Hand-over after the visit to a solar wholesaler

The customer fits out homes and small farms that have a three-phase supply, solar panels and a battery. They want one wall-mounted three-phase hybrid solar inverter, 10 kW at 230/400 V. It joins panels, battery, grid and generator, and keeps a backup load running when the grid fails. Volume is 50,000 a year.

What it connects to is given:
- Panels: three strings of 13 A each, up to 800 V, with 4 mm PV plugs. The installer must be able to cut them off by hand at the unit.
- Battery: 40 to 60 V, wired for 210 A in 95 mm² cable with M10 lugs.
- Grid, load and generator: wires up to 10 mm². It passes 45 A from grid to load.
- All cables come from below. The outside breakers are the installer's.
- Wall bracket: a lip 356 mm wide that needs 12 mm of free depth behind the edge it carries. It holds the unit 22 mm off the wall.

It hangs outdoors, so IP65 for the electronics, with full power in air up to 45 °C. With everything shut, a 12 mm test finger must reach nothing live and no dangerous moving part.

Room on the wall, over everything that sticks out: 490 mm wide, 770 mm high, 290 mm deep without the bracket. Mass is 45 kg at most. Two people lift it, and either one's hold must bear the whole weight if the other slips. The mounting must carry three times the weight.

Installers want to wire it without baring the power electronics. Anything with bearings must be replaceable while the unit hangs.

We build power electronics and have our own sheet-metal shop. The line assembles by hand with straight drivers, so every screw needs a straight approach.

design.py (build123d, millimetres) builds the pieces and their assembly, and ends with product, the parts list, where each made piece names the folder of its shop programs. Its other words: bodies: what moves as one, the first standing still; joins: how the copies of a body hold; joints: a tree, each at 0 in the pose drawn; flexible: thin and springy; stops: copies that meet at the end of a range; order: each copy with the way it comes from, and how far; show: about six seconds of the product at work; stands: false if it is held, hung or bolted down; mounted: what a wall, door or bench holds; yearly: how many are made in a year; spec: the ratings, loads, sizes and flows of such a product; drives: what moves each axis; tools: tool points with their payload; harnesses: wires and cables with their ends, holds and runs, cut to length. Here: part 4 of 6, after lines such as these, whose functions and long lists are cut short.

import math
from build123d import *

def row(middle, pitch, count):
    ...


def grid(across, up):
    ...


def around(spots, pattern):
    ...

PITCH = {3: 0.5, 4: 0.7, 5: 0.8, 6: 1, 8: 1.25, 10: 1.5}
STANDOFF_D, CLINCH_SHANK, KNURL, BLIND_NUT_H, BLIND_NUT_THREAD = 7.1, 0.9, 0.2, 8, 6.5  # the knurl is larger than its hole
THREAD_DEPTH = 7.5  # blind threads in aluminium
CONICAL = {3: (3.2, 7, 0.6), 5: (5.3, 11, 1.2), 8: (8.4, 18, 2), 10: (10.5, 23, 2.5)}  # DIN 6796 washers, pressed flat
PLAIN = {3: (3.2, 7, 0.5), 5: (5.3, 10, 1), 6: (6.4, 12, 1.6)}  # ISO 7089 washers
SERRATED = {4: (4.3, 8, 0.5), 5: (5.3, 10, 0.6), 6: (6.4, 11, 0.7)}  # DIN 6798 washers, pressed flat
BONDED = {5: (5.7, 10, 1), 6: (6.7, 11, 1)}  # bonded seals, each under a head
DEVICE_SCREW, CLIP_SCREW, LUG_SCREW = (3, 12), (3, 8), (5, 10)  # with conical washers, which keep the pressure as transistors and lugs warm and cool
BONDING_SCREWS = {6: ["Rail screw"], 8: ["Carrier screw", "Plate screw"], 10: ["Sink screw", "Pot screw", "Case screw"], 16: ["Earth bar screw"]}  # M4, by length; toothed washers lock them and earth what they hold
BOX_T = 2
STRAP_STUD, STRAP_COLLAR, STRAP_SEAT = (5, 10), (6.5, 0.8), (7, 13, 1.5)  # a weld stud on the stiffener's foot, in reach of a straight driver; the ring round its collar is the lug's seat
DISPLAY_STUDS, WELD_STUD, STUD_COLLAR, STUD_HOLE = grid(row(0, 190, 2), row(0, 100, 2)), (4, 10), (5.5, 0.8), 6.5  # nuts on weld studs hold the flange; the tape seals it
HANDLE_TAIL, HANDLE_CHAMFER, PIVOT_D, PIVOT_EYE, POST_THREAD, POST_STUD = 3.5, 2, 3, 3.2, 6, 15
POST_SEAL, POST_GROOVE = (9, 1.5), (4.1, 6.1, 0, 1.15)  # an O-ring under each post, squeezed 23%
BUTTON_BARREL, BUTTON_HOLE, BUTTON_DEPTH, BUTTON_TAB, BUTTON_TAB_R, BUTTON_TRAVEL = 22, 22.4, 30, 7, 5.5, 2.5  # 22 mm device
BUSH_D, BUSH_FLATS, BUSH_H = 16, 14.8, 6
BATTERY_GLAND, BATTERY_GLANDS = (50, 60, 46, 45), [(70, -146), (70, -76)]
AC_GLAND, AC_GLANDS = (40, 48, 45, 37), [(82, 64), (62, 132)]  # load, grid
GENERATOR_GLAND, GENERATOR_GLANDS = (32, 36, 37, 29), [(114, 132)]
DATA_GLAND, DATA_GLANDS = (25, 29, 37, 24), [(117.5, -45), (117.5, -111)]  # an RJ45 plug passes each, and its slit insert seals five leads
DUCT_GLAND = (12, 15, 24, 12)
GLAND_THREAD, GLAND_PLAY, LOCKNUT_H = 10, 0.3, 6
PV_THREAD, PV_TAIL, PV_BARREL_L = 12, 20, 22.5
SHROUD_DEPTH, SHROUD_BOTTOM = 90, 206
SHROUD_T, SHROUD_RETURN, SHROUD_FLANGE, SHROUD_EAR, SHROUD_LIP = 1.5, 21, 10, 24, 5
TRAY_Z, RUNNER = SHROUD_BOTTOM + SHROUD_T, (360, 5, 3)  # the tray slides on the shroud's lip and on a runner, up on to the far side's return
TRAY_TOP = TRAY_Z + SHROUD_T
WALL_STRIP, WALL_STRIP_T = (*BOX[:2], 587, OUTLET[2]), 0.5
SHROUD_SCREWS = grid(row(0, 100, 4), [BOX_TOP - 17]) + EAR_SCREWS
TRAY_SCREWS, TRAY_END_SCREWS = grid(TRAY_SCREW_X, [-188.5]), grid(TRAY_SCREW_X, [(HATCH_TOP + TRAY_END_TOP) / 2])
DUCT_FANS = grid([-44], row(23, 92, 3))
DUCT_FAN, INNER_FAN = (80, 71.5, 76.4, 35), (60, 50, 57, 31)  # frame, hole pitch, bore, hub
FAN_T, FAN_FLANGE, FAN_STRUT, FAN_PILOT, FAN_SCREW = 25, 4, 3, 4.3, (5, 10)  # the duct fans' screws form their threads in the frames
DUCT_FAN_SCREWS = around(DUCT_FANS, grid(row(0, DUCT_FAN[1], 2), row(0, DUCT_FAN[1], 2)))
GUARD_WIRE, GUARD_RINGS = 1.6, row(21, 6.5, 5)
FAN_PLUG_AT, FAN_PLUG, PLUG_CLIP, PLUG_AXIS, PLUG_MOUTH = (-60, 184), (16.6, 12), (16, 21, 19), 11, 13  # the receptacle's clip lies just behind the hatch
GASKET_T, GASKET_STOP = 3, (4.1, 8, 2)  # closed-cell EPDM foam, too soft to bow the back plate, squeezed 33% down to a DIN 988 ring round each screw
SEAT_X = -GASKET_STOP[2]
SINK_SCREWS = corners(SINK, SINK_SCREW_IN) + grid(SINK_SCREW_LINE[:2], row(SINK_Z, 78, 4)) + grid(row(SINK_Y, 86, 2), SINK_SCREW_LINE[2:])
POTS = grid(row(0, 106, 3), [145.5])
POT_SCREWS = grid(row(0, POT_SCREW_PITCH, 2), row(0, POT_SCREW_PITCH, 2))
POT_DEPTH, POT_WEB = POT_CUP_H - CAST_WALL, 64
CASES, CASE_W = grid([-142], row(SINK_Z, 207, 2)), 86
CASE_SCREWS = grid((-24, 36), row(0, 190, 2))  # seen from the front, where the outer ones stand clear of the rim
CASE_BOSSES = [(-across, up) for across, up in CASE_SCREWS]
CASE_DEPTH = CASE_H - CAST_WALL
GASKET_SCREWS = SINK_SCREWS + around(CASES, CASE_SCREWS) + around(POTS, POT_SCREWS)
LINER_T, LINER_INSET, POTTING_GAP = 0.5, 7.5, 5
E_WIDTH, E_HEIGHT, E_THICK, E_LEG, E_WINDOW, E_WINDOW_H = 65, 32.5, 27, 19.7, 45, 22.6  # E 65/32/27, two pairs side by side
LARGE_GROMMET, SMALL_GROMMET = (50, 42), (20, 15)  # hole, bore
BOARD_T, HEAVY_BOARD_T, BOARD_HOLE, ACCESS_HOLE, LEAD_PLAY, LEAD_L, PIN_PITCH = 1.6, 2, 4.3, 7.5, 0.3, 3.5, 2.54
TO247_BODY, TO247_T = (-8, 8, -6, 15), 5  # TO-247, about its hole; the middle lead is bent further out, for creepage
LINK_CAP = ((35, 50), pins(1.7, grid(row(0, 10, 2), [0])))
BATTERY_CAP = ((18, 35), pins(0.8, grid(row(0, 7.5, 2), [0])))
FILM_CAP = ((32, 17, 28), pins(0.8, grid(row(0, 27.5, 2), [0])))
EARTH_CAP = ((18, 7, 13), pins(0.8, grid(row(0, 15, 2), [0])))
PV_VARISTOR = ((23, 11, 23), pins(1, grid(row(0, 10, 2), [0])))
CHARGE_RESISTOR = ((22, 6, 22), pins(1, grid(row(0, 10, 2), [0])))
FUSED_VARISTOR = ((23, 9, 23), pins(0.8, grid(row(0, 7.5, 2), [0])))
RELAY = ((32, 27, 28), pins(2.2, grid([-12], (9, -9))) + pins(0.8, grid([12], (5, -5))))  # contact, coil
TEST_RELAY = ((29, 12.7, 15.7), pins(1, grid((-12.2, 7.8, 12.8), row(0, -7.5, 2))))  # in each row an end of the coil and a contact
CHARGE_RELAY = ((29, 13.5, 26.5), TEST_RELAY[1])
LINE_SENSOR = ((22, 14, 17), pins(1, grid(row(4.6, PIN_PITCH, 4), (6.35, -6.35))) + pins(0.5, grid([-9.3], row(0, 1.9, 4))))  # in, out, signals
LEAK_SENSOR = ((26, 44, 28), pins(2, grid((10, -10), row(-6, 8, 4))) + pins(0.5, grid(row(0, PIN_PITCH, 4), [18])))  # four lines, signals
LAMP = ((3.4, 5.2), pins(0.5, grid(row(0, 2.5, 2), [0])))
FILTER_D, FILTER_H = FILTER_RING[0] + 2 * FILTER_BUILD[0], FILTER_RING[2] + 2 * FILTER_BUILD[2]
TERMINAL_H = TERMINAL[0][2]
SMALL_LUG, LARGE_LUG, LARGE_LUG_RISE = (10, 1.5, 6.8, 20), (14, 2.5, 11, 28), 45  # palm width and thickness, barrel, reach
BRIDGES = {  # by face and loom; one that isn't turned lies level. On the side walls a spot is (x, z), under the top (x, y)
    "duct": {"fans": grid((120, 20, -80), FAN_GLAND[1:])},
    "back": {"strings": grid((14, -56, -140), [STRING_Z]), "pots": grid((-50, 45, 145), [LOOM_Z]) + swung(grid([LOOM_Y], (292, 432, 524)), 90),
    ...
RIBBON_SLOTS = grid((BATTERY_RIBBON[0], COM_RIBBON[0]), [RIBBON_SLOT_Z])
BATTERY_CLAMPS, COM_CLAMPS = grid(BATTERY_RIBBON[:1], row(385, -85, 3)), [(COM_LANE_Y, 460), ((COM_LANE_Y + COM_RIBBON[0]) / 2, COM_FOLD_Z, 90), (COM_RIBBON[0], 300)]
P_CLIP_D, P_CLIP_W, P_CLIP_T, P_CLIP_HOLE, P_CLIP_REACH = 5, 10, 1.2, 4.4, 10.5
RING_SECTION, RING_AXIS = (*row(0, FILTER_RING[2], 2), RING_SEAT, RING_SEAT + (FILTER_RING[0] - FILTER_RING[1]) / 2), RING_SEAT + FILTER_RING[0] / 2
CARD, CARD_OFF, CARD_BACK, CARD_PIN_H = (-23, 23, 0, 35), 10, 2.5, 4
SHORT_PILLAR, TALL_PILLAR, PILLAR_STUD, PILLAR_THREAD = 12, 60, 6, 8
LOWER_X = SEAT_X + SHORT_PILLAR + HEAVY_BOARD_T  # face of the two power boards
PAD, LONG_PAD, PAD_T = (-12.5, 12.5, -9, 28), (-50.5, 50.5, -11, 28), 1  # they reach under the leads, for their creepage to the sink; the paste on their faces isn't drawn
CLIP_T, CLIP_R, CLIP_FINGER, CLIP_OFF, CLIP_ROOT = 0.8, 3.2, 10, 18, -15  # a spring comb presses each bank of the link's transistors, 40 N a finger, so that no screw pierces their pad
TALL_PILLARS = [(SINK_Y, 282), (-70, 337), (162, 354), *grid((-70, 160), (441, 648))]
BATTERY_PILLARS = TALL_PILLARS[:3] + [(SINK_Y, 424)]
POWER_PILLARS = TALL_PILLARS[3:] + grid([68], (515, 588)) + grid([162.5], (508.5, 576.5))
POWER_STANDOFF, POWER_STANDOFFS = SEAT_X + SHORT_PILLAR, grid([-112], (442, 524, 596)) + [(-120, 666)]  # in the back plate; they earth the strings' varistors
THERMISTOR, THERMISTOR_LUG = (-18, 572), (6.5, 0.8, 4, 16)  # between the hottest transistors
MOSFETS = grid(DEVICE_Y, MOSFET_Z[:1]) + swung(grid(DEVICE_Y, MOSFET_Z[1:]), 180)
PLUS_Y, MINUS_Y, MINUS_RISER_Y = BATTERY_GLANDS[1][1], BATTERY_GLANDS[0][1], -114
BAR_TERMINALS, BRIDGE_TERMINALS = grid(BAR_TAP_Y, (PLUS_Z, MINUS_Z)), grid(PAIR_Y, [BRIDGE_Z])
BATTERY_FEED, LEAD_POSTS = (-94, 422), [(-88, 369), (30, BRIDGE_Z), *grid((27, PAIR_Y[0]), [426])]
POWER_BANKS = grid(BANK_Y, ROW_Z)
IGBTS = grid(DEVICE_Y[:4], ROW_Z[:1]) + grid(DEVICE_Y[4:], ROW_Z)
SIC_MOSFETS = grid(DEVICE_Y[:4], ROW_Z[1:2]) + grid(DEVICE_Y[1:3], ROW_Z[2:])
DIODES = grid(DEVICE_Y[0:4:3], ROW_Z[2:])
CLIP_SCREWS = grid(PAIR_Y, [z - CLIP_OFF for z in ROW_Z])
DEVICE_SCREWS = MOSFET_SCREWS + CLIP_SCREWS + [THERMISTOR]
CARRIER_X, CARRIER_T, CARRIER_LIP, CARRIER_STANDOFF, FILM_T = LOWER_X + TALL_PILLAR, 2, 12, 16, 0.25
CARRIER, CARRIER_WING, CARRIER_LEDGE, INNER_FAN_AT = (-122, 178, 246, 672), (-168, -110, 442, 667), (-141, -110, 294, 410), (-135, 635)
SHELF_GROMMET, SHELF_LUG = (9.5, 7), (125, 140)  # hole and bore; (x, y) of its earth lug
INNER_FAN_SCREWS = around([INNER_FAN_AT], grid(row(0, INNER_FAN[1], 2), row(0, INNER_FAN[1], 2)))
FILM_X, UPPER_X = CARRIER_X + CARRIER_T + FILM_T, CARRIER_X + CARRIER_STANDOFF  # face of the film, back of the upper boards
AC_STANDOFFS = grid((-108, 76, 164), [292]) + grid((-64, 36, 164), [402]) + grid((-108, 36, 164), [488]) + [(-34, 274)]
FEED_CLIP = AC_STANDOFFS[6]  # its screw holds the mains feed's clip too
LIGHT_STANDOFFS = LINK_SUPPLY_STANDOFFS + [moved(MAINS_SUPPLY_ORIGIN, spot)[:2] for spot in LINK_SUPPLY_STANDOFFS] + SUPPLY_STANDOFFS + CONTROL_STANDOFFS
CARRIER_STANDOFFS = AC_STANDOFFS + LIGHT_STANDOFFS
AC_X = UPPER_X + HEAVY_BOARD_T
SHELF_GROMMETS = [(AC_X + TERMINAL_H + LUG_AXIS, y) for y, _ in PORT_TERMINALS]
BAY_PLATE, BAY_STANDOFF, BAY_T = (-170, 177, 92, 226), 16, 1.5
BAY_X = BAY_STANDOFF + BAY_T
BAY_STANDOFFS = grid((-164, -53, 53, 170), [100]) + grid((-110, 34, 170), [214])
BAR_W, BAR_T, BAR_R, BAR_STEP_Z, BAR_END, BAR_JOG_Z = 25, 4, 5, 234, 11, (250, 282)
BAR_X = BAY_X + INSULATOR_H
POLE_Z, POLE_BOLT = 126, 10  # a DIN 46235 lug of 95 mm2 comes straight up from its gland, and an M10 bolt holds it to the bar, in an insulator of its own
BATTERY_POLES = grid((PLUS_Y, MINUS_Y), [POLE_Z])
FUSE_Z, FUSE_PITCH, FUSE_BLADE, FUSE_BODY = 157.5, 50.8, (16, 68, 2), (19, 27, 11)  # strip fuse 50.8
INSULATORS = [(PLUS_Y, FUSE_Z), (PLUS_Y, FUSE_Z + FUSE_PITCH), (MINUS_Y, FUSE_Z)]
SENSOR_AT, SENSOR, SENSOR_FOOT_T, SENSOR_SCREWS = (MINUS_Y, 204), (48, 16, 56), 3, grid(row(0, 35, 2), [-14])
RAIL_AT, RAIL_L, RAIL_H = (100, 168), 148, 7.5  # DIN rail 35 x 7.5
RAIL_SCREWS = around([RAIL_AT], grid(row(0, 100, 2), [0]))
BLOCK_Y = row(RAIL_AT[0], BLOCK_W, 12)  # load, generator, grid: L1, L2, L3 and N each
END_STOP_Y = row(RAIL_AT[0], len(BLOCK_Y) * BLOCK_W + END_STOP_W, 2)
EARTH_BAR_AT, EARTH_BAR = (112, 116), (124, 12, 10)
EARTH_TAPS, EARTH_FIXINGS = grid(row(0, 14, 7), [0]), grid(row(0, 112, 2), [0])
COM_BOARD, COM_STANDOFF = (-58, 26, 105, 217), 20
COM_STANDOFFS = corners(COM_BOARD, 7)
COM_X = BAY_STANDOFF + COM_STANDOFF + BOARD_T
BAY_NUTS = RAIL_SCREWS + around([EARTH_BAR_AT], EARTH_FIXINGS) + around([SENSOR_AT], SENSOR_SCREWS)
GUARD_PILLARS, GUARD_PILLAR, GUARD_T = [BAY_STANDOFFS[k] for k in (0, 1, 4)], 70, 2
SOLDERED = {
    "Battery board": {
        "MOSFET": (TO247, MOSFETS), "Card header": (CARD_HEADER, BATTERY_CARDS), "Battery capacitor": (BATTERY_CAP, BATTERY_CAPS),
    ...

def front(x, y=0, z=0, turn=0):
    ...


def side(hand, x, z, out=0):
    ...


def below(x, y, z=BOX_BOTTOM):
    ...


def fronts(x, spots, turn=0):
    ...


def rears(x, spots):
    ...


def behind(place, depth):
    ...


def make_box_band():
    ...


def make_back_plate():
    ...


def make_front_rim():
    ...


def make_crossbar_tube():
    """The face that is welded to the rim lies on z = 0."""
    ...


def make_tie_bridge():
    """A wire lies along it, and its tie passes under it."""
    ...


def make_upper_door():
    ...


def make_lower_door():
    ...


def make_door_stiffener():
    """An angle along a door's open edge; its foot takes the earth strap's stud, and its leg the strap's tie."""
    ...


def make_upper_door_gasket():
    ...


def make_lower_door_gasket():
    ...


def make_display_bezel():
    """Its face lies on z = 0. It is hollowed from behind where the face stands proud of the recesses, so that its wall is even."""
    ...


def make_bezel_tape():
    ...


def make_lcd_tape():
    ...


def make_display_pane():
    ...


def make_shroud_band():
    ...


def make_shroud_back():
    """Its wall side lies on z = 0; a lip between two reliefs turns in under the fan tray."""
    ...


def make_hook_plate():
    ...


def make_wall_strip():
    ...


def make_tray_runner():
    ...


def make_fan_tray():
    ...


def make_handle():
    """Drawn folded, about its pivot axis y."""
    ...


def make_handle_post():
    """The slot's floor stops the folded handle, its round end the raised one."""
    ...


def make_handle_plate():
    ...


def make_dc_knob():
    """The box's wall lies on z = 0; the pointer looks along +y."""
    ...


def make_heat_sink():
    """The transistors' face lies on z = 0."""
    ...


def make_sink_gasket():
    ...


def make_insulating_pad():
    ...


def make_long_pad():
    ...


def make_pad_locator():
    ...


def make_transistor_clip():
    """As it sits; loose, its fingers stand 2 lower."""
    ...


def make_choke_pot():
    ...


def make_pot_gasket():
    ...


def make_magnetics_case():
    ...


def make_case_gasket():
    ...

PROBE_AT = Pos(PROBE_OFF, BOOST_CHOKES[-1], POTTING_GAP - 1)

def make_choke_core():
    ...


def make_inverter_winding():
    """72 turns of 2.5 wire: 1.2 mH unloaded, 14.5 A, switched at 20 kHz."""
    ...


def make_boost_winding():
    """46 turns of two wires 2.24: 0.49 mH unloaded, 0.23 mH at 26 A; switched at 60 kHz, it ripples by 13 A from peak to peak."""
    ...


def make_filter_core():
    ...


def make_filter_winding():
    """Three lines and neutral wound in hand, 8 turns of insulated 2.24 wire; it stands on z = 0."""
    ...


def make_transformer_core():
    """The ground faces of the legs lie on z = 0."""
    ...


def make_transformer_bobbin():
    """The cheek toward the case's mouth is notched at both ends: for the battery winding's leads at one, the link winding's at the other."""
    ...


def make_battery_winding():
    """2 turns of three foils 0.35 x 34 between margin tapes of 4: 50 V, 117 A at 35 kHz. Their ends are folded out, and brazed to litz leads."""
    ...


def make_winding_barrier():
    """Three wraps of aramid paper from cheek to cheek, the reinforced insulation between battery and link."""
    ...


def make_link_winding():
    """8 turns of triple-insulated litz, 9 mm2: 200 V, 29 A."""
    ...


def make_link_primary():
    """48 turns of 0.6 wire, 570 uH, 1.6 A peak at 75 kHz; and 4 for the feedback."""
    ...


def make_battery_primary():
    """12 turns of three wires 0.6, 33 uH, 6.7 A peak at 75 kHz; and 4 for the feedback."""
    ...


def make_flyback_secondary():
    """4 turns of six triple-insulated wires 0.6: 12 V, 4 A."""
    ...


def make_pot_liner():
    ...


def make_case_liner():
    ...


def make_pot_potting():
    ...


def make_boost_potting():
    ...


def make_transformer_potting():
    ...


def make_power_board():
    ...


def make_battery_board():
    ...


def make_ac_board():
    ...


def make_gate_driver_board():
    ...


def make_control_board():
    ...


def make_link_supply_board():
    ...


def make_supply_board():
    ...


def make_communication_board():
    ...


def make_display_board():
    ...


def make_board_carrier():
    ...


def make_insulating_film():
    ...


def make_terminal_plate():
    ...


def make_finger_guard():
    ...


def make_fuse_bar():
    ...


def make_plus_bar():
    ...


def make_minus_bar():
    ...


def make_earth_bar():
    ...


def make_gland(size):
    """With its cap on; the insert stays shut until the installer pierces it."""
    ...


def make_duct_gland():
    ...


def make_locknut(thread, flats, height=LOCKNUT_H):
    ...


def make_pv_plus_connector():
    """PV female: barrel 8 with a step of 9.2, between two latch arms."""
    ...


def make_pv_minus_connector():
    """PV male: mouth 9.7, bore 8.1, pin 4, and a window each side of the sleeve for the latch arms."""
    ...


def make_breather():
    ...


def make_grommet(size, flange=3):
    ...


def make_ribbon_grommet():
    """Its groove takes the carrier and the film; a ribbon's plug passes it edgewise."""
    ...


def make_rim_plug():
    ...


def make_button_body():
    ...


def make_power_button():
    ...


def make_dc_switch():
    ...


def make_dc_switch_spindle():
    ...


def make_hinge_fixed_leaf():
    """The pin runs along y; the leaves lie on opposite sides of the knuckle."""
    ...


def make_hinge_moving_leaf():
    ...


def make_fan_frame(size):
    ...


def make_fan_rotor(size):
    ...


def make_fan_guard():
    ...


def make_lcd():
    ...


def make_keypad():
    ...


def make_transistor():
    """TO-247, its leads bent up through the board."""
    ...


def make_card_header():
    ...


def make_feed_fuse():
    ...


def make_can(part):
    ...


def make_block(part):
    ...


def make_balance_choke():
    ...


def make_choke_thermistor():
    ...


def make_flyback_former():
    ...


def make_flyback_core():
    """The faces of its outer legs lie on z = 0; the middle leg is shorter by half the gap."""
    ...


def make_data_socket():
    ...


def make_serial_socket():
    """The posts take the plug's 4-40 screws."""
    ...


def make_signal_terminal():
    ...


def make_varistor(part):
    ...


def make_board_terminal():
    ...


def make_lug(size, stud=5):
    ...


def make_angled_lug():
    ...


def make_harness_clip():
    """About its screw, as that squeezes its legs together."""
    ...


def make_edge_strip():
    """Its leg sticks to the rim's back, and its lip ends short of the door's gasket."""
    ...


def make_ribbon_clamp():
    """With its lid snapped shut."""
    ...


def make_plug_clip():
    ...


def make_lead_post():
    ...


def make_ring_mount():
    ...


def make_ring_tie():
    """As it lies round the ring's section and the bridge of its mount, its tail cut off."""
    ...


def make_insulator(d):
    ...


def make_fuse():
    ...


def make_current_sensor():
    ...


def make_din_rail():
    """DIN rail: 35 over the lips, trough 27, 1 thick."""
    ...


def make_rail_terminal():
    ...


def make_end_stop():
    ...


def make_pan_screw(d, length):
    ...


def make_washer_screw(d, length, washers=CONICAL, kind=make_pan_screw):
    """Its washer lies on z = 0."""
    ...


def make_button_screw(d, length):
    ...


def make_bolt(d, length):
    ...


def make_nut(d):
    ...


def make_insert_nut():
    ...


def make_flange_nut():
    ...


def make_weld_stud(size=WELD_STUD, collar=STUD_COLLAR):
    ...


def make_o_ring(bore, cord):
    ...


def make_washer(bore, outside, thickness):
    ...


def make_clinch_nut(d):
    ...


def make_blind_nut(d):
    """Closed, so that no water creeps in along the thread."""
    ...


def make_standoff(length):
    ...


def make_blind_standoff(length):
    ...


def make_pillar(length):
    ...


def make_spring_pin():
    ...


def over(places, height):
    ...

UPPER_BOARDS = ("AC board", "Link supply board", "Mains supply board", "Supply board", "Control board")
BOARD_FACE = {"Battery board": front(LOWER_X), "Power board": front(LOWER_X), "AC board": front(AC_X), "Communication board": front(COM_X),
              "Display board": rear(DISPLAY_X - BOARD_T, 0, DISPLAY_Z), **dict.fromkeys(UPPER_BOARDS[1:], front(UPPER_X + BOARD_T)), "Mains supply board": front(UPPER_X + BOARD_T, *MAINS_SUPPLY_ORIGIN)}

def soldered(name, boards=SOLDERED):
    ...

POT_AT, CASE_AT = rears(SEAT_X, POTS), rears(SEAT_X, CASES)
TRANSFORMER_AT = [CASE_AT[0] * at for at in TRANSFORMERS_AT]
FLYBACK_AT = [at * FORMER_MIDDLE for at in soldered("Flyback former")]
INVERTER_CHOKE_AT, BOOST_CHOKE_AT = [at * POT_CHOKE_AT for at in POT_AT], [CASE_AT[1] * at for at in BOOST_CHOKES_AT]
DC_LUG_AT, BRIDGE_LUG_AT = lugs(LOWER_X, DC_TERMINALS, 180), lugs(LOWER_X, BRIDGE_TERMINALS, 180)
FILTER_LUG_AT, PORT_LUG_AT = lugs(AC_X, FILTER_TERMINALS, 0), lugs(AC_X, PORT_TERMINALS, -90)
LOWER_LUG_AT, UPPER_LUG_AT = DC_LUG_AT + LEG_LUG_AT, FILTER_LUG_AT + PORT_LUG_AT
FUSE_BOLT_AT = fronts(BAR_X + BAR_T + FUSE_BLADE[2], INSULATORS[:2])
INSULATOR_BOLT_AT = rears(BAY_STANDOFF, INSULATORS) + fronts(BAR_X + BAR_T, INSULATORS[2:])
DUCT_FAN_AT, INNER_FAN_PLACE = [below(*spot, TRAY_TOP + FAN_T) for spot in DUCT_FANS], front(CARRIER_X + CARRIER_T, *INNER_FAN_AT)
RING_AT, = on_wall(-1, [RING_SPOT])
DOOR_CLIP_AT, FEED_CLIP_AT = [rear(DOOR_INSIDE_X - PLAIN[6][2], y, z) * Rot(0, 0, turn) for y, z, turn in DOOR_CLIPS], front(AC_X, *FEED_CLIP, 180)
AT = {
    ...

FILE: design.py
    "Shroud back": [front(-SHROUD_DEPTH - SHROUD_T)],
    "Hook plate": [front(-SHROUD_DEPTH)],
    "Wall strip": [front(-SHROUD_DEPTH - SHROUD_T - WALL_STRIP_T)],
    "Shroud nut": rears(-SHROUD_T, SHROUD_SCREWS),
    "Shroud washer": fronts(BOX_T, SHROUD_SCREWS),
    "Shroud screw": fronts(BOX_T + BONDED[5][2], SHROUD_SCREWS),
    "Fan tray": [Pos(0, 0, TRAY_Z)],
    "Tray nut": [Pos(*spot, TRAY_TOP) for spot in TRAY_SCREWS] + [behind(side(1, *spot), SHROUD_T) for spot in TRAY_END_SCREWS],
    "Tray screw": [below(*spot, SHROUD_BOTTOM) for spot in TRAY_SCREWS] + [side(1, *spot, SHROUD_T) for spot in TRAY_END_SCREWS],
    "Plug clip": [Pos(*FAN_PLUG_AT, TRAY_TOP)],
    "Duct fan frame": DUCT_FAN_AT,
    "Duct fan rotor": DUCT_FAN_AT,
    "Fan guard": [below(*spot, TRAY_Z) for spot in DUCT_FANS],
    "Inner fan frame": [INNER_FAN_PLACE],
    "Inner fan rotor": [INNER_FAN_PLACE],
    "Fan screw": [below(*spot, TRAY_Z - GUARD_WIRE) for spot in DUCT_FAN_SCREWS],
    "Inner fan nut": rears(CARRIER_X, INNER_FAN_SCREWS),
    "Inner fan screw": fronts(CARRIER_X + CARRIER_T + FAN_T, INNER_FAN_SCREWS),

    "Heat sink": [front(SEAT_X)],
    "Sink gasket": [front(SEAT_X)],
    "Gasket stop": fronts(SEAT_X, GASKET_SCREWS),
    "Sink screw": fronts(BOX_T, SINK_SCREWS),
    "Choke pot": POT_AT,
    "Pot gasket": fronts(SEAT_X, POTS),
    "Pot screw": fronts(BOX_T, around(POTS, POT_SCREWS)),
    "Pot liner": over(POT_AT, POT_DEPTH - LINER_T),
    "Pot potting": POT_AT,
    "Magnetics case": CASE_AT,
    "Case gasket": fronts(SEAT_X, CASES),
    "Case screw": fronts(BOX_T, around(CASES, CASE_SCREWS)),
    "Case liner": over(CASE_AT, CASE_DEPTH - LINER_T),
    "Transformer potting": CASE_AT[:1],
    "Boost potting": CASE_AT[1:],
    "Choke core": INVERTER_CHOKE_AT + BOOST_CHOKE_AT,
    "Inverter winding": INVERTER_CHOKE_AT,
    "Boost winding": BOOST_CHOKE_AT,
    "Choke thermistor": [CASE_AT[1] * PROBE_AT],
    "Transformer core": [at * Rot(flip, 0, 0) * Pos(0, y, 0) for at in TRANSFORMER_AT for flip in (0, 180) for y in row(0, E_THICK, 2)],
    "Transformer bobbin": TRANSFORMER_AT,
    "Battery winding": TRANSFORMER_AT,
    "Winding barrier": TRANSFORMER_AT,
    "Link winding": TRANSFORMER_AT,

    "Short pillar": fronts(SEAT_X, BATTERY_PILLARS + POWER_PILLARS),
    "Tall pillar": fronts(LOWER_X, TALL_PILLARS),
    "Pad locator": [front(SEAT_X)],
    "Insulating pad": fronts(SEAT_X, MOSFETS),
    "Long pad": fronts(SEAT_X, POWER_BANKS),
    "MOSFET": fronts(SEAT_X + PAD_T, MOSFETS),
    "IGBT": fronts(SEAT_X + PAD_T, IGBTS),
    "SiC MOSFET": fronts(SEAT_X + PAD_T, SIC_MOSFETS),
    "Boost diode": fronts(SEAT_X + PAD_T, DIODES),
    "Device screw": fronts(SEAT_X + PAD_T + TO247_T, MOSFETS),
    "Transistor clip": fronts(SEAT_X, POWER_BANKS),
    "Clip screw": fronts(SEAT_X + CLIP_T, CLIP_SCREWS),
    "Sink thermistor": [front(SEAT_X, *THERMISTOR, 180)],
    "Thermistor screw": [front(SEAT_X + THERMISTOR_LUG[1], *THERMISTOR)],
    "Battery board": [front(LOWER_X - HEAVY_BOARD_T)],
    "Power board": [front(LOWER_X - HEAVY_BOARD_T)],
    "Gate driver board": [at * Location(Plane((0, -CARD_BACK - BOARD_T, 0), (-1, 0, 0), (0, 1, 0))) for at in soldered("Card header")],
    "Lower board screw": fronts(LOWER_X, [spot for spot in BATTERY_PILLARS + POWER_PILLARS if spot not in TALL_PILLARS]) + fronts(LOWER_X, POWER_STANDOFFS),
    **{name: soldered(name) for name in (
        "Card header", "Battery capacitor", "Link capacitor", "DC film capacitor", "PV varistor", "Feed fuse", "Line current sensor", "Board terminal",
        "Relay", "AC varistor", "Filter capacitor", "Earth capacitor", "Residual current sensor", "Filter winding",
        "Resonant capacitor", "Balance choke", "Charge relay", "Charge resistor", "Flyback former", "Test relay", "Data socket", "Serial socket", "Signal terminal")},
    "Bridge lug": BRIDGE_LUG_AT,
    "Lead post": fronts(LOWER_X, LEAD_POSTS),
    "Lead post screw": rears(LOWER_X - HEAVY_BOARD_T, LEAD_POSTS),
    "Wire lug": LOWER_LUG_AT + FILTER_LUG_AT,
    "Port lug": PORT_LUG_AT,
    "Lug screw": over(BRIDGE_LUG_AT, LARGE_LUG[1]) + over(LOWER_LUG_AT + UPPER_LUG_AT, SMALL_LUG[1]),

    "Board carrier": [front(CARRIER_X)],
    "Carrier screw": fronts(CARRIER_X + CARRIER_T, TALL_PILLARS),
    "Carrier standoff": fronts(CARRIER_X, CARRIER_STANDOFFS),
    "Shelf grommet": [Pos(*spot, CARRIER[2]) for spot in SHELF_GROMMETS],
    "Insulating film": [front(CARRIER_X + CARRIER_T)],
    "Ribbon clamp": fronts(FILM_X, BATTERY_CLAMPS + COM_CLAMPS),
    "Ribbon grommet": fronts(CARRIER_X, RIBBON_SLOTS),
    "AC board": [front(UPPER_X)],
    **{name: over([BOARD_FACE[name]], -BOARD_T) for name in UPPER_BOARDS[1:]},
    "Upper board screw": fronts(AC_X, [spot for spot in AC_STANDOFFS if spot != FEED_CLIP]) + fronts(UPPER_X + BOARD_T, LIGHT_STANDOFFS),
    "Feed clip screw": over([FEED_CLIP_AT], 2 * P_CLIP_T),
    "Link primary": FLYBACK_AT[:2],
    "Battery primary": FLYBACK_AT[2:],
    "Flyback secondary": FLYBACK_AT,
    "Flyback core": [at * Rot(flip, 0, 0) for at in FLYBACK_AT for flip in (0, 180)],
    "Filter core": over(soldered("Filter winding"), FILTER_H / 2) + [RING_AT * Pos(0, 0, RING_AXIS) * Rot(0, 90, 0)],

    "Terminal plate": [front(BAY_STANDOFF)],
    "Plate screw": fronts(BAY_X, [spot for spot in BAY_STANDOFFS if spot not in GUARD_PILLARS]),
    "Guard pillar": fronts(BAY_X, GUARD_PILLARS),
    "Finger guard": [front(BAY_X + GUARD_PILLAR)],

    "Guard screw": fronts(BAY_X + GUARD_PILLAR + GUARD_T, GUARD_PILLARS),
    "Plate nut": rears(BAY_STANDOFF, BAY_NUTS),
    "Insulator": fronts(BAY_X, INSULATORS),
    "Insulator washer": INSULATOR_BOLT_AT + FUSE_BOLT_AT,
    "Insulator bolt": over(INSULATOR_BOLT_AT, CONICAL[8][2]),
    "Fuse bolt": over(FUSE_BOLT_AT, CONICAL[8][2]),
    "Fuse bar": [front(BAR_X)],
    "Plus bar": [front(BAR_X)],
    "Minus bar": [front(BAR_X)],
    "Battery fuse": [front(BAR_X + BAR_T, PLUS_Y, FUSE_Z + FUSE_PITCH / 2)],
    "Pole insulator": fronts(BAY_X, BATTERY_POLES),
    "Pole washer": fronts(BAR_X + BAR_T, BATTERY_POLES) + rears(BAY_STANDOFF, BATTERY_POLES),
    "Pole foot bolt": rears(BAY_STANDOFF - CONICAL[10][2], BATTERY_POLES),
    "Pole bolt": fronts(BAR_X + BAR_T + CONICAL[10][2], BATTERY_POLES),
    "Bar washer": fronts(LOWER_X + TERMINAL_H + BAR_T, BAR_TERMINALS),
    "Bar screw": fronts(LOWER_X + TERMINAL_H + BAR_T + CONICAL[5][2], BAR_TERMINALS),
    "Battery current sensor": [front(BAY_X, *SENSOR_AT)],
    "Sensor screw": fronts(BAY_X + SENSOR_FOOT_T, around([SENSOR_AT], SENSOR_SCREWS)),
    "DIN rail": [front(BAY_X, *RAIL_AT)],
    "Rail screw": fronts(BAY_X + 1, RAIL_SCREWS),
    "Rail terminal": fronts(BAY_X + RAIL_H, grid(BLOCK_Y, RAIL_AT[1:])),
    "End stop": fronts(BAY_X + RAIL_H, grid(END_STOP_Y, RAIL_AT[1:])),
    "Earth bar": [front(BAY_X, *EARTH_BAR_AT)],
    "Earth bar screw": fronts(BAY_X + EARTH_BAR[2], around([EARTH_BAR_AT], EARTH_FIXINGS)),
    "Communication standoff": fronts(BAY_STANDOFF, COM_STANDOFFS),
    "Communication board": [front(COM_X - BOARD_T)],
    "Communication screw": fronts(COM_X, COM_STANDOFFS),
}


def placed(name, piece):
    return [place * piece for place in AT[name]]


if __name__ == "__main__":
    m4x8, transistor = make_pan_screw(4, 8), make_transistor()
    toothed = {name: make_washer_screw(4, length, SERRATED, make_button_screw) for length, names in BONDING_SCREWS.items() for name in names}
    assembly = Compound(children=[
        *placed("Box band", make_box_band()),  # Box band
        *placed("Back plate", make_back_plate()),  # Back plate
        *placed("Front rim", make_front_rim()),  # Front rim
        *placed("Crossbar tube", make_crossbar_tube()),  # Crossbar tube
        *placed("Rim nut", make_blind_nut(5)),  # Rim nut
        *placed("Edge strip", make_edge_strip()),  # Edge strip
        *placed("Rim plug", make_rim_plug()),  # Rim plug
        *placed("Hinge nut", make_blind_nut(4)),  # Hinge nut
        *placed("Bay standoff", make_blind_standoff(BAY_STANDOFF)),  # Bay standoff
        *placed("Power standoff", make_blind_standoff(POWER_STANDOFF)),  # Power standoff
        *placed("Tray runner", make_tray_runner()),  # Tray runner
        *placed("Large grommet", make_grommet(LARGE_GROMMET)),  # Large grommet
        *placed("Small grommet", make_grommet(SMALL_GROMMET, 2)),  # Small grommet
        *placed("Tie bridge", make_tie_bridge()),  # Tie bridge
        *placed("Ring mount", make_ring_mount()),  # Ring mount
        *placed("Ring tie", make_ring_tie()),  # Ring tie
        *placed("Battery gland", make_gland(BATTERY_GLAND)),  # Battery gland
        *placed("Battery gland nut", make_locknut(*BATTERY_GLAND[:2])),  # Battery gland nut
        *placed("AC gland", make_gland(AC_GLAND)),  # AC gland
        *placed("AC gland nut", make_locknut(*AC_GLAND[:2])),  # AC gland nut
        *placed("Generator gland", make_gland(GENERATOR_GLAND)),  # Generator gland
        *placed("Generator gland nut", make_locknut(*GENERATOR_GLAND[:2])),  # Generator gland nut
        *placed("Data gland", make_gland(DATA_GLAND)),  # Data gland
        *placed("Data gland nut", make_locknut(*DATA_GLAND[:2])),  # Data gland nut
        *placed("Duct gland", make_duct_gland()),  # Duct gland
        *placed("Duct gland nut", make_locknut(*DUCT_GLAND[:2])),  # Duct gland nut
        *placed("PV plus connector", make_pv_plus_connector()),  # PV plus connector
        *placed("PV minus connector", make_pv_minus_connector()),  # PV minus connector
        *placed("Breather", make_breather()),  # Breather
        *placed("Panel nut", make_locknut(PV_THREAD, 17)),  # Panel nut
        *placed("Earth washer", make_washer(*BONDED[6])),  # Earth washer
        *placed("Earth bolt", make_bolt(6, 20)),  # Earth bolt
        *placed("Earth lug", make_lug(SMALL_LUG, 6)),  # Earth lug
        *placed("Earth lock washer", make_washer(*SERRATED[6])),  # Earth lock washer
        *placed("Earth nut", make_nut(6)),  # Earth nut
        *placed("Handle", make_handle()),  # Handle
        *placed("Handle post", make_handle_post()),  # Handle post
        *placed("Handle pin", make_spring_pin()),  # Handle pin
        *placed("Post seal", make_o_ring(*POST_SEAL)),  # Post seal
        *placed("Handle plate", make_handle_plate()),  # Handle plate
        *placed("Post washer", make_washer(*PLAIN[6])),  # Post washer
        *placed("Post nut", make_insert_nut()),  # Post nut
        *placed("Button body", make_button_body()),  # Button body
        *placed("Power button", make_power_button()),  # Power button
        *placed("Button nut", make_locknut(BUTTON_BARREL, 25, 3)),  # Button nut
        *placed("DC switch", make_dc_switch()),  # DC switch
        *placed("DC switch spindle", make_dc_switch_spindle()),  # DC switch spindle
        *placed("DC switch nut", make_locknut(BUSH_D, 20, 4)),  # DC switch nut
        *placed("DC knob", make_dc_knob()),  # DC knob
        *placed("Knob screw", make_pan_screw(3, 8)),  # Knob screw
        *placed("Upper door", make_upper_door()),  # Upper door
        *placed("Lower door", make_lower_door()),  # Lower door
        *placed("Door stiffener", make_door_stiffener()),  # Door stiffener
        *placed("Upper door gasket", make_upper_door_gasket()),  # Upper door gasket
        *placed("Lower door gasket", make_lower_door_gasket()),  # Lower door gasket
        *placed("Door screw", make_button_screw(5, 10)),  # Door screw
        *placed("Door washer", make_washer(*PLAIN[5])),  # Door washer
        *placed("Hinge fixed leaf", make_hinge_fixed_leaf()),  # Hinge fixed leaf
        *placed("Hinge moving leaf", make_hinge_moving_leaf()),  # Hinge moving leaf
        *placed("Hinge screw", make_button_screw(4, 8)),  # Hinge screw
        *placed("Strap nut", make_clinch_nut(5)),  # Strap nut
        *placed("Strap stud", make_weld_stud(STRAP_STUD, STRAP_COLLAR)),  # Strap stud
        *placed("Strap seat", make_washer(*STRAP_SEAT)),  # Strap seat
        *placed("Stud nut", make_locknut(5, 8, 4.7)),  # Stud nut
        *placed("Earth strap lug", make_lug(SMALL_LUG)),  # Earth strap lug
        *placed("Earth lead lug", make_lug(SMALL_LUG)),  # Earth lead lug
        *placed("Strap lock washer", make_washer(*SERRATED[5])),  # Strap lock washer
        *placed("Earth screw", make_pan_screw(5, 8)),  # Earth screw
        *placed("Clip washer", make_washer(*PLAIN[6])),  # Clip washer
        *placed("Harness clip", make_harness_clip()),  # Harness clip
        *placed("Display bezel", make_display_bezel()),  # Display bezel
        *placed("Display stud", make_weld_stud()),  # Display stud
        *placed("Display nut", make_flange_nut()),  # Display nut
        *placed("Display pane", make_display_pane()),  # Display pane
        *placed("Keypad", make_keypad()),  # Keypad
        *placed("Bezel tape", make_bezel_tape()),  # Bezel tape
        *placed("LCD tape", make_lcd_tape()),  # LCD tape
        *placed("LCD", make_lcd()),  # LCD
        *placed("Display board", make_display_board()),  # Display board
        *placed("Status LED", make_can(LAMP)),  # Status LED
        *placed("Display screw", make_pan_screw(2.9, 9.5)),  # Display screw
        *placed("Shroud band", make_shroud_band()),  # Shroud band
        *placed("Shroud back", make_shroud_back()),  # Shroud back
        *placed("Hook plate", make_hook_plate()),  # Hook plate
        *placed("Wall strip", make_wall_strip()),  # Wall strip
        *placed("Shroud nut", make_clinch_nut(5)),  # Shroud nut
        *placed("Shroud washer", make_washer(*BONDED[5])),  # Shroud washer
        *placed("Shroud screw", make_button_screw(5, 8)),  # Shroud screw
        *placed("Fan tray", make_fan_tray()),  # Fan tray
        *placed("Tray nut", make_clinch_nut(4)),  # Tray nut
        *placed("Tray screw", make_button_screw(4, 6)),  # Tray screw
        *placed("Plug clip", make_plug_clip()),  # Plug clip
        *placed("Duct fan frame", make_fan_frame(DUCT_FAN)),  # Duct fan frame
        *placed("Duct fan rotor", make_fan_rotor(DUCT_FAN)),  # Duct fan rotor
        *placed("Fan guard", make_fan_guard()),  # Fan guard
        *placed("Inner fan frame", make_fan_frame(INNER_FAN)),  # Inner fan frame
        *placed("Inner fan rotor", make_fan_rotor(INNER_FAN)),  # Inner fan rotor
        *placed("Fan screw", make_button_screw(*FAN_SCREW)),  # Fan screw
        *placed("Inner fan nut", make_clinch_nut(4)),  # Inner fan nut
        *placed("Inner fan screw", make_pan_screw(4, 30)),  # Inner fan screw
        *placed("Heat sink", make_heat_sink()),  # Heat sink
        *placed("Sink gasket", make_sink_gasket()),  # Sink gasket
        *placed("Gasket stop", make_washer(*GASKET_STOP)),  # Gasket stop
        *placed("Sink screw", toothed["Sink screw"]),  # Sink screw
        *placed("Choke pot", make_choke_pot()),  # Choke pot
        *placed("Pot gasket", make_pot_gasket()),  # Pot gasket
        *placed("Pot screw", toothed["Pot screw"]),  # Pot screw
        *placed("Pot liner", make_pot_liner()),  # Pot liner
        *placed("Pot potting", make_pot_potting()),  # Pot potting
        *placed("Magnetics case", make_magnetics_case()),  # Magnetics case
        *placed("Case gasket", make_case_gasket()),  # Case gasket
        *placed("Case screw", toothed["Case screw"]),  # Case screw
        *placed("Case liner", make_case_liner()),  # Case liner
        *placed("Transformer potting", make_transformer_potting()),  # Transformer potting
        *placed("Boost potting", make_boost_potting()),  # Boost potting
        *placed("Choke core", make_choke_core()),  # Choke core
        *placed("Inverter winding", make_inverter_winding()),  # Inverter winding
        *placed("Boost winding", make_boost_winding()),  # Boost winding
        *placed("Choke thermistor", make_choke_thermistor()),  # Choke thermistor
        *placed("Transformer core", make_transformer_core()),  # Transformer core
        *placed("Transformer bobbin", make_transformer_bobbin()),  # Transformer bobbin
        *placed("Battery winding", make_battery_winding()),  # Battery winding
        *placed("Winding barrier", make_winding_barrier()),  # Winding barrier
        *placed("Link winding", make_link_winding()),  # Link winding
        *placed("Short pillar", make_pillar(SHORT_PILLAR)),  # Short pillar
        *placed("Tall pillar", make_pillar(TALL_PILLAR)),  # Tall pillar
        *placed("Insulating pad", make_insulating_pad()),  # Insulating pad
        *placed("Long pad", make_long_pad()),  # Long pad
        *placed("Pad locator", make_pad_locator()),  # Pad locator
        *placed("MOSFET", transistor),  # MOSFET
        *placed("IGBT", transistor),  # IGBT
        *placed("SiC MOSFET", transistor),  # SiC MOSFET
        *placed("Boost diode", transistor),  # Boost diode
        *placed("Device screw", make_washer_screw(*DEVICE_SCREW)),  # Device screw
        *placed("Transistor clip", make_transistor_clip()),  # Transistor clip
        *placed("Clip screw", make_washer_screw(*CLIP_SCREW)),  # Clip screw
        *placed("Sink thermistor", make_lug(THERMISTOR_LUG, 3)),  # Sink thermistor
        *placed("Thermistor screw", make_pan_screw(3, 6)),  # Thermistor screw
        *placed("Battery board", make_battery_board()),  # Battery board
        *placed("Power board", make_power_board()),  # Power board
        *placed("Balance choke", make_balance_choke()),  # Balance choke
        *placed("Resonant capacitor", make_block(FILM_CAP)),  # Resonant capacitor
        *placed("Gate driver board", make_gate_driver_board()),  # Gate driver board
        *placed("Card header", make_card_header()),  # Card header
        *placed("Lower board screw", m4x8),  # Lower board screw
        *placed("Battery capacitor", make_can(BATTERY_CAP)),  # Battery capacitor
        *placed("Link capacitor", make_can(LINK_CAP)),  # Link capacitor
        *placed("DC film capacitor", make_block(FILM_CAP)),  # DC film capacitor
        *placed("PV varistor", make_varistor(PV_VARISTOR)),  # PV varistor
        *placed("Feed fuse", make_feed_fuse()),  # Feed fuse
        *placed("Test relay", make_block(TEST_RELAY)),  # Test relay
        *placed("Board terminal", make_board_terminal()),  # Board terminal
        *placed("Bridge lug", make_angled_lug()),  # Bridge lug
        *placed("Lead post", make_lead_post()),  # Lead post
        *placed("Lead post screw", m4x8),  # Lead post screw
        *placed("Wire lug", make_lug(SMALL_LUG)),  # Wire lug
        *placed("Port lug", make_lug(SMALL_LUG)),  # Port lug
        *placed("Lug screw", make_washer_screw(*LUG_SCREW)),  # Lug screw
        *placed("Board carrier", make_board_carrier()),  # Board carrier
        *placed("Carrier screw", toothed["Carrier screw"]),  # Carrier screw
        *placed("Carrier standoff", make_standoff(CARRIER_STANDOFF)),  # Carrier standoff
        *placed("Shelf grommet", make_grommet(SHELF_GROMMET, 2)),  # Shelf grommet
        *placed("Insulating film", make_insulating_film()),  # Insulating film
        *placed("Ribbon clamp", make_ribbon_clamp()),  # Ribbon clamp
        *placed("Ribbon grommet", make_ribbon_grommet()),  # Ribbon grommet
        *placed("AC board", make_ac_board()),  # AC board
        *placed("Link supply board", make_link_supply_board()),  # Link supply board
        *placed("Mains supply board", make_link_supply_board()),  # Mains supply board
        *placed("Supply board", make_supply_board()),  # Supply board
        *placed("Flyback former", make_flyback_former()),  # Flyback former
        *placed("Link primary", make_link_primary()),  # Link primary
        *placed("Battery primary", make_battery_primary()),  # Battery primary
        *placed("Flyback secondary", make_flyback_secondary()),  # Flyback secondary
        *placed("Flyback core", make_flyback_core()),  # Flyback core
        *placed("Control board", make_control_board()),  # Control board
        *placed("Upper board screw", m4x8),  # Upper board screw
        *placed("Feed clip screw", make_pan_screw(4, 10)),  # Feed clip screw
        *placed("Relay", make_block(RELAY)),  # Relay
        *placed("Charge relay", make_block(CHARGE_RELAY)),  # Charge relay
        *placed("Charge resistor", make_varistor(CHARGE_RESISTOR)),  # Charge resistor
        *placed("AC varistor", make_varistor(FUSED_VARISTOR)),  # AC varistor
        *placed("Earth capacitor", make_block(EARTH_CAP)),  # Earth capacitor
        *placed("Residual current sensor", make_block(LEAK_SENSOR)),  # Residual current sensor
        *placed("Filter capacitor", make_block(FILM_CAP)),  # Filter capacitor
        *placed("Line current sensor", make_block(LINE_SENSOR)),  # Line current sensor
        *placed("Filter core", make_filter_core()),  # Filter core
        *placed("Filter winding", make_filter_winding()),  # Filter winding
        *placed("Terminal plate", make_terminal_plate()),  # Terminal plate
        *placed("Plate screw", toothed["Plate screw"]),  # Plate screw
        *placed("Guard pillar", make_pillar(GUARD_PILLAR)),  # Guard pillar
        *placed("Finger guard", make_finger_guard()),  # Finger guard
        *placed("Guard screw", m4x8),  # Guard screw
        *placed("Plate nut", make_clinch_nut(4)),  # Plate nut
        *placed("Insulator", make_insulator(8)),  # Insulator
        *placed("Insulator washer", make_washer(*CONICAL[8])),  # Insulator washer
        *placed("Insulator bolt", make_bolt(8, 16)),  # Insulator bolt
        *placed("Fuse bolt", make_bolt(8, 20)),  # Fuse bolt
        *placed("Fuse bar", make_fuse_bar()),  # Fuse bar
        *placed("Plus bar", make_plus_bar()),  # Plus bar
        *placed("Minus bar", make_minus_bar()),  # Minus bar
        *placed("Battery fuse", make_fuse()),  # Battery fuse
        *placed("Pole insulator", make_insulator(POLE_BOLT)),  # Pole insulator
        *placed("Pole washer", make_washer(*CONICAL[POLE_BOLT])),  # Pole washer
        *placed("Pole foot bolt", make_bolt(POLE_BOLT, 16)),  # Pole foot bolt
        *placed("Pole bolt", make_bolt(POLE_BOLT, 20)),  # Pole bolt
        *placed("Bar washer", make_washer(*CONICAL[5])),  # Bar washer
        *placed("Bar screw", make_pan_screw(5, 12)),  # Bar screw
        *placed("Battery current sensor", make_current_sensor()),  # Battery current sensor
        *placed("Sensor screw", m4x8),  # Sensor screw
        *placed("DIN rail", make_din_rail()),  # DIN rail
        *placed("Rail screw", toothed["Rail screw"]),  # Rail screw
        *placed("Rail terminal", make_rail_terminal()),  # Rail terminal
        *placed("End stop", make_end_stop()),  # End stop
        *placed("Earth bar", make_earth_bar()),  # Earth bar
        *placed("Earth bar screw", toothed["Earth bar screw"]),  # Earth bar screw
        *placed("Communication standoff", make_standoff(COM_STANDOFF)),  # Communication standoff
        *placed("Communication board", make_communication_board()),  # Communication board
        *placed("Data socket", make_data_socket()),  # Data socket
        *placed("Serial socket", make_serial_socket()),  # Serial socket
        *placed("Signal terminal", make_signal_terminal()),  # Signal terminal
        *placed("Communication screw", m4x8),  # Communication screw
    ])


# ================================================================ The product

def all_of(name, start=0, stop=None):
    return [f"{name}-{k + 1}" for k in range(len(AT[name]))][start:stop]


def bridges_on(*faces):
    sides = [face for face, looms in BRIDGES.items() for spots in looms.values() for _ in spots]
    return [copy for copy, face in zip(all_of("Tie bridge"), sides) if face in faces]


def each_to(copies, other, how):
    return [[copy, other, how] for copy in copies]


def pairwise(copies, others, how):
    return [[copy, other, how] for copy, other in zip(copies, others)]


def thread(male, d, pitch, start, stop, spot=(0, 0)):
    return {"male": male, "d": d, "pitch": pitch, "from": [*spot, start], "to": [*spot, stop]}


def tapped(spots, d, start, stop):
    return [thread(False, d, PITCH[d], start, stop, spot) for spot in spots]


def unit(name, material, finish, grams, *threads, **more):
    return {"bought": name, "material": material, "finish": finish, "grams": grams, **({"threads": list(threads)} if threads else {}), **more}


def gland_unit(size, cable_range, grams):
    return unit(f"cable gland M{size[0]} x 1.5, {size[1]} across flats, cable {cable_range} mm, nylon, IP68, with sealing ring", "PA6", BLACK, grams, thread(True, size[0], 1.5, 0, -GLAND_THREAD))


def locknut_unit(d, grams):
    return unit(f"locknut M{d} x 1.5, nylon", "PA6", BLACK, grams, thread(False, d, 1.5, 0, LOCKNUT_H))


GREY, BLACK, STAINLESS, SHEET = "#b0b1b2 paint", "black plastic", "stainless steel", "aluminium 5052-H32"
MADE = {
    **{name: (SHEET, GREY) for name in ("Box band", "Back plate", "Front rim", "Shroud band", "Shroud back", "Hook plate", "Wall strip", "Fan tray", "Tray runner", "Tie bridge")},
    **{name: ("steel DC01", GREY) for name in ("Upper door", "Lower door", "Door stiffener")},
    **{name: ("foam", "black rubber") for name in ("Upper door gasket", "Lower door gasket", "Bezel tape", "LCD tape", "Sink gasket", "Pot gasket", "Case gasket")},
    **{name: ("aluminium A380", "#9fa0a1 paint") for name in ("Choke pot", "Magnetics case")},
    **{name: ("aramid paper", "#e6dcb8 plastic") for name in ("Pot liner", "Case liner")},
    **{name: ("silicone", "dark grey plastic") for name in ("Pot potting", "Boost potting", "Transformer potting")},
    **{name: ("copper winding", "copper") for name in (
        "Inverter winding", "Boost winding", "Filter winding", "Battery winding", "Link winding", "Link primary", "Battery primary", "Flyback secondary")},
    **{name: ("ceramic ferrite MnZn", "#2c2c30 plastic") for name in ("Transformer core", "Filter core")},
    **{name: ("FR4", "#14663a plastic") for name in (*SOLDERED, "Gate driver board")},
    **{name: ("copper ETP", "tin") for name in ("Fuse bar", "Plus bar", "Minus bar")},
    "Crossbar tube": ("aluminium 6063-T6", GREY),
    "Display bezel": ("PC-ABS V0", BLACK),
    "Display pane": ("PC", "clear"),
    "Finger guard": ("PC", "clear"),
    "Handle": ("stainless steel 304", STAINLESS),
    "Handle post": ("stainless steel 304", STAINLESS),
    "DC knob": ("PA6-GF30", BLACK),
    "Heat sink": ("aluminium 6063-T6", "aluminium"),
    **dict.fromkeys(("Insulating pad", "Long pad"), ("ceramic Al2O3", "white plastic")),
    "Transistor clip": ("stainless spring steel 301", STAINLESS),
    "Winding barrier": ("insulation winding", "#e6dcb8 plastic"),
    "Choke core": ("powder core iron", BLACK),  # its iron is alloyed with silicon and aluminium, permeability 60, as plain iron would overheat
    "Transformer bobbin": ("PBT-GF30 V0", BLACK),
    **dict.fromkeys(("Board carrier", "Handle plate"), (SHEET, "aluminium")),
    **dict.fromkeys(("Insulating film", "Pad locator"), ("polyester film", "white plastic")),
    "Terminal plate": ("galvanised steel DX51D", "zinc steel"),
    "Earth bar": ("brass C360", "tin"),
}
PLANNED_THREADS = {
    "Heat sink": tapped(SINK_SCREWS + BATTERY_PILLARS + POWER_PILLARS, 4, 0, -THREAD_DEPTH) + tapped(DEVICE_SCREWS, 3, 0, -THREAD_DEPTH),
    "Choke pot": tapped(POT_SCREWS, 4, 0, THREAD_DEPTH),
    "Magnetics case": tapped(CASE_BOSSES, 4, 0, THREAD_DEPTH),
    "Earth bar": tapped(EARTH_TAPS, 5, EARTH_BAR[2], 0),
    "Handle post": [thread(True, POST_THREAD, PITCH[POST_THREAD], -BOX_T, -POST_STUD)],
}
STANDARD = {
    "ISO7045 M3x6": ["Thermistor screw"],
    "ISO7045 M4x8": ["Lower board screw", "Upper board screw", "Sensor screw", "Communication screw", "Guard screw", "Lead post screw"],
    "ISO7045 M4x10": ["Feed clip screw"],
    "ISO7045 M4x30": ["Inner fan screw"],
    "ISO7045 M5x8": ["Earth screw"],
    "ISO7045 M5x12": ["Bar screw"],
    "ISO4032 M5": ["Stud nut"],
    "ISO4017 M8x16": ["Insulator bolt"],
    "ISO4017 M8x20": ["Fuse bolt"],
    "ISO4017 M10x16": ["Pole foot bolt"],
    "ISO4017 M10x20": ["Pole bolt"],
    "CLINCH M4": ["Plate nut", "Inner fan nut"],
    "CLINCH M5": ["Strap nut"],
    f"ORING {POST_SEAL[0]}x{POST_SEAL[1]}": ["Post seal"],
    f"STANDOFF M4x{CARRIER_STANDOFF}": ["Carrier standoff"],
    f"STANDOFF M4x{COM_STANDOFF}": ["Communication standoff"],
    "TAPPING 2.9x9.5": ["Display screw"],
}
STANDARD_STAINLESS = {
    "ISO7380 M4x8": ["Hinge screw"],
    "ISO7380 M5x8": ["Shroud screw"],
    "ISO7380 M5x10": ["Door screw"],
    "ISO4017 M6x20": ["Earth bolt"],
    "ISO4032 M6": ["Earth nut"],
    "ISO7040 M6": ["Post nut"],
    "ISO7089 M6": ["Post washer", "Clip washer"],
    "CLINCH M4": ["Tray nut"],
    "CLINCH M5": ["Shroud nut"],
}
BUTTON_UNIT = "panel push button 22 mm, head 29, latching, lit blue 12 V, IP65"
SWITCH_UNIT = "rotary PV isolator switch, 4-pole, 1000 V DC 32 A, snap action with detents, spindle with one flat, M16 bush, IP66"
HINGE_UNIT = "offset hinge, stainless steel 2 thick, pin 4.5, screwed leaf 25 long, angled weld leaf 50 long"
DUCT_FAN_UNIT = "axial fan with brushless DC motor, 80 x 80 x 25, 12 V 6 W, 120 m3/h, IP68"
INNER_FAN_UNIT = "axial fan with brushless DC motor, 60 x 60 x 25, 12 V 1.8 W, 38 m3/h"

BOUGHT = {
    "Knob screw": unit("pan-head screw M3 x 8 with locking patch, blackened stainless", "stainless steel 304", "blackened steel", 0.7, thread(True, 3, PITCH[3], 0, -8)),
    "Tray screw": unit("button-head screw M4 x 6 with locking patch, stainless", "stainless steel 304", STAINLESS, 1.1, thread(True, 4, PITCH[4], 0, -6)),
    "Handle pin": unit("slotted spring pin ISO 8752 3 x 16, stainless", "stainless spring steel 301", STAINLESS, 0.6),
    **{name: unit(f"blind self-clinching nut M{d}", "stainless steel 304", STAINLESS, grams, thread(False, d, PITCH[d], -CLINCH_SHANK, BLIND_NUT_THREAD))
       for name, d, grams in (("Hinge nut", 4, 2.4), ("Rim nut", 5, 2.8))},
    **{name: unit(f"self-clinching standoff M4 x {length}, blind, steel", "steel", GREY, length / 4, thread(False, 4, PITCH[4], length, length - PILLAR_THREAD))
       for name, length in (("Bay standoff", BAY_STANDOFF), ("Power standoff", POWER_STANDOFF))},
    "Display stud": unit("weld stud ISO 13918 PT M4 x 10, steel", "steel", "copper", 1, thread(True, 4, PITCH[4], -STUD_COLLAR[1], -WELD_STUD[1])),
    "Strap stud": unit("weld stud ISO 13918 PT M5 x 10, steel", "steel", "copper", 1.6, thread(True, 5, PITCH[5], -STRAP_COLLAR[1], -STRAP_STUD[1])),
    "Strap seat": unit("shim ring DIN 988 7 x 13 x 1.5, stainless", "stainless steel 304", STAINLESS, 1.1),
    "Display nut": unit("flange nut M4 with nylon insert, DIN 6926", "steel", "zinc steel", 1.4, thread(False, 4, PITCH[4], 0, 5.8)),
    **{name: unit(f"male-female hexagon standoff M4 x {length} + {PILLAR_STUD}, {material}", material, finish, grams, thread(True, 4, PITCH[4], 0, -PILLAR_STUD), thread(False, 4, PITCH[4], length, length - PILLAR_THREAD))
       for name, length, material, finish, grams in (
           ("Short pillar", SHORT_PILLAR, "brass", "brass", 4), ("Tall pillar", TALL_PILLAR, "brass", "brass", 21), ("Guard pillar", GUARD_PILLAR, "brass", "brass", 24.5))},
    "Door washer": unit("self-adhesive nylon washer 5.3 x 10 x 1", "PA6", "white plastic", 0.06),
    **{name: unit(f"bonded sealing washer M{d}, stainless steel with EPDM lip", "stainless steel 304", STAINLESS, grams) for name, d, grams in (("Shroud washer", 5, 0.3), ("Earth washer", 6, 0.35))},
    **{name: unit(f"conical washer DIN 6796 M{d}", "spring steel", "zinc steel", grams) for name, d, grams in (("Bar washer", 5, 0.7), ("Insulator washer", 8, 3.1), ("Pole washer", 10, 6.4))},
    **{name: unit(f"toothed lock washer DIN 6798 M{d}", "spring steel", "zinc steel", 0.3) for name, d in (("Strap lock washer", 5), ("Earth lock washer", 6))},
    "Harness clip": unit("nylon loop clamp for a bundle of 5, 10 wide, with a hole for M4, black", "PA66", BLACK, 0.7),
    "Ribbon clamp": unit("self-adhesive flat cable clamp with snap lid, for 26 mm, nylon", "PA6", "white plastic", 1.8),
    "Ribbon grommet": unit("EPDM oblong grommet, open, groove 38 x 12 x 2.3, bore 35 x 9", "rubber EPDM", "black rubber", 1.6),
    "Lead post": unit("cable tie standoff 37 high, M4, glass-filled nylon, V0", "PA6-GF30 V0", BLACK, 3.2, thread(False, 4, PITCH[4], 0, PILLAR_THREAD)),
    "Gasket stop": unit("shim ring DIN 988 4 x 8 x 2, stainless", "stainless steel 304", STAINLESS, 0.59),
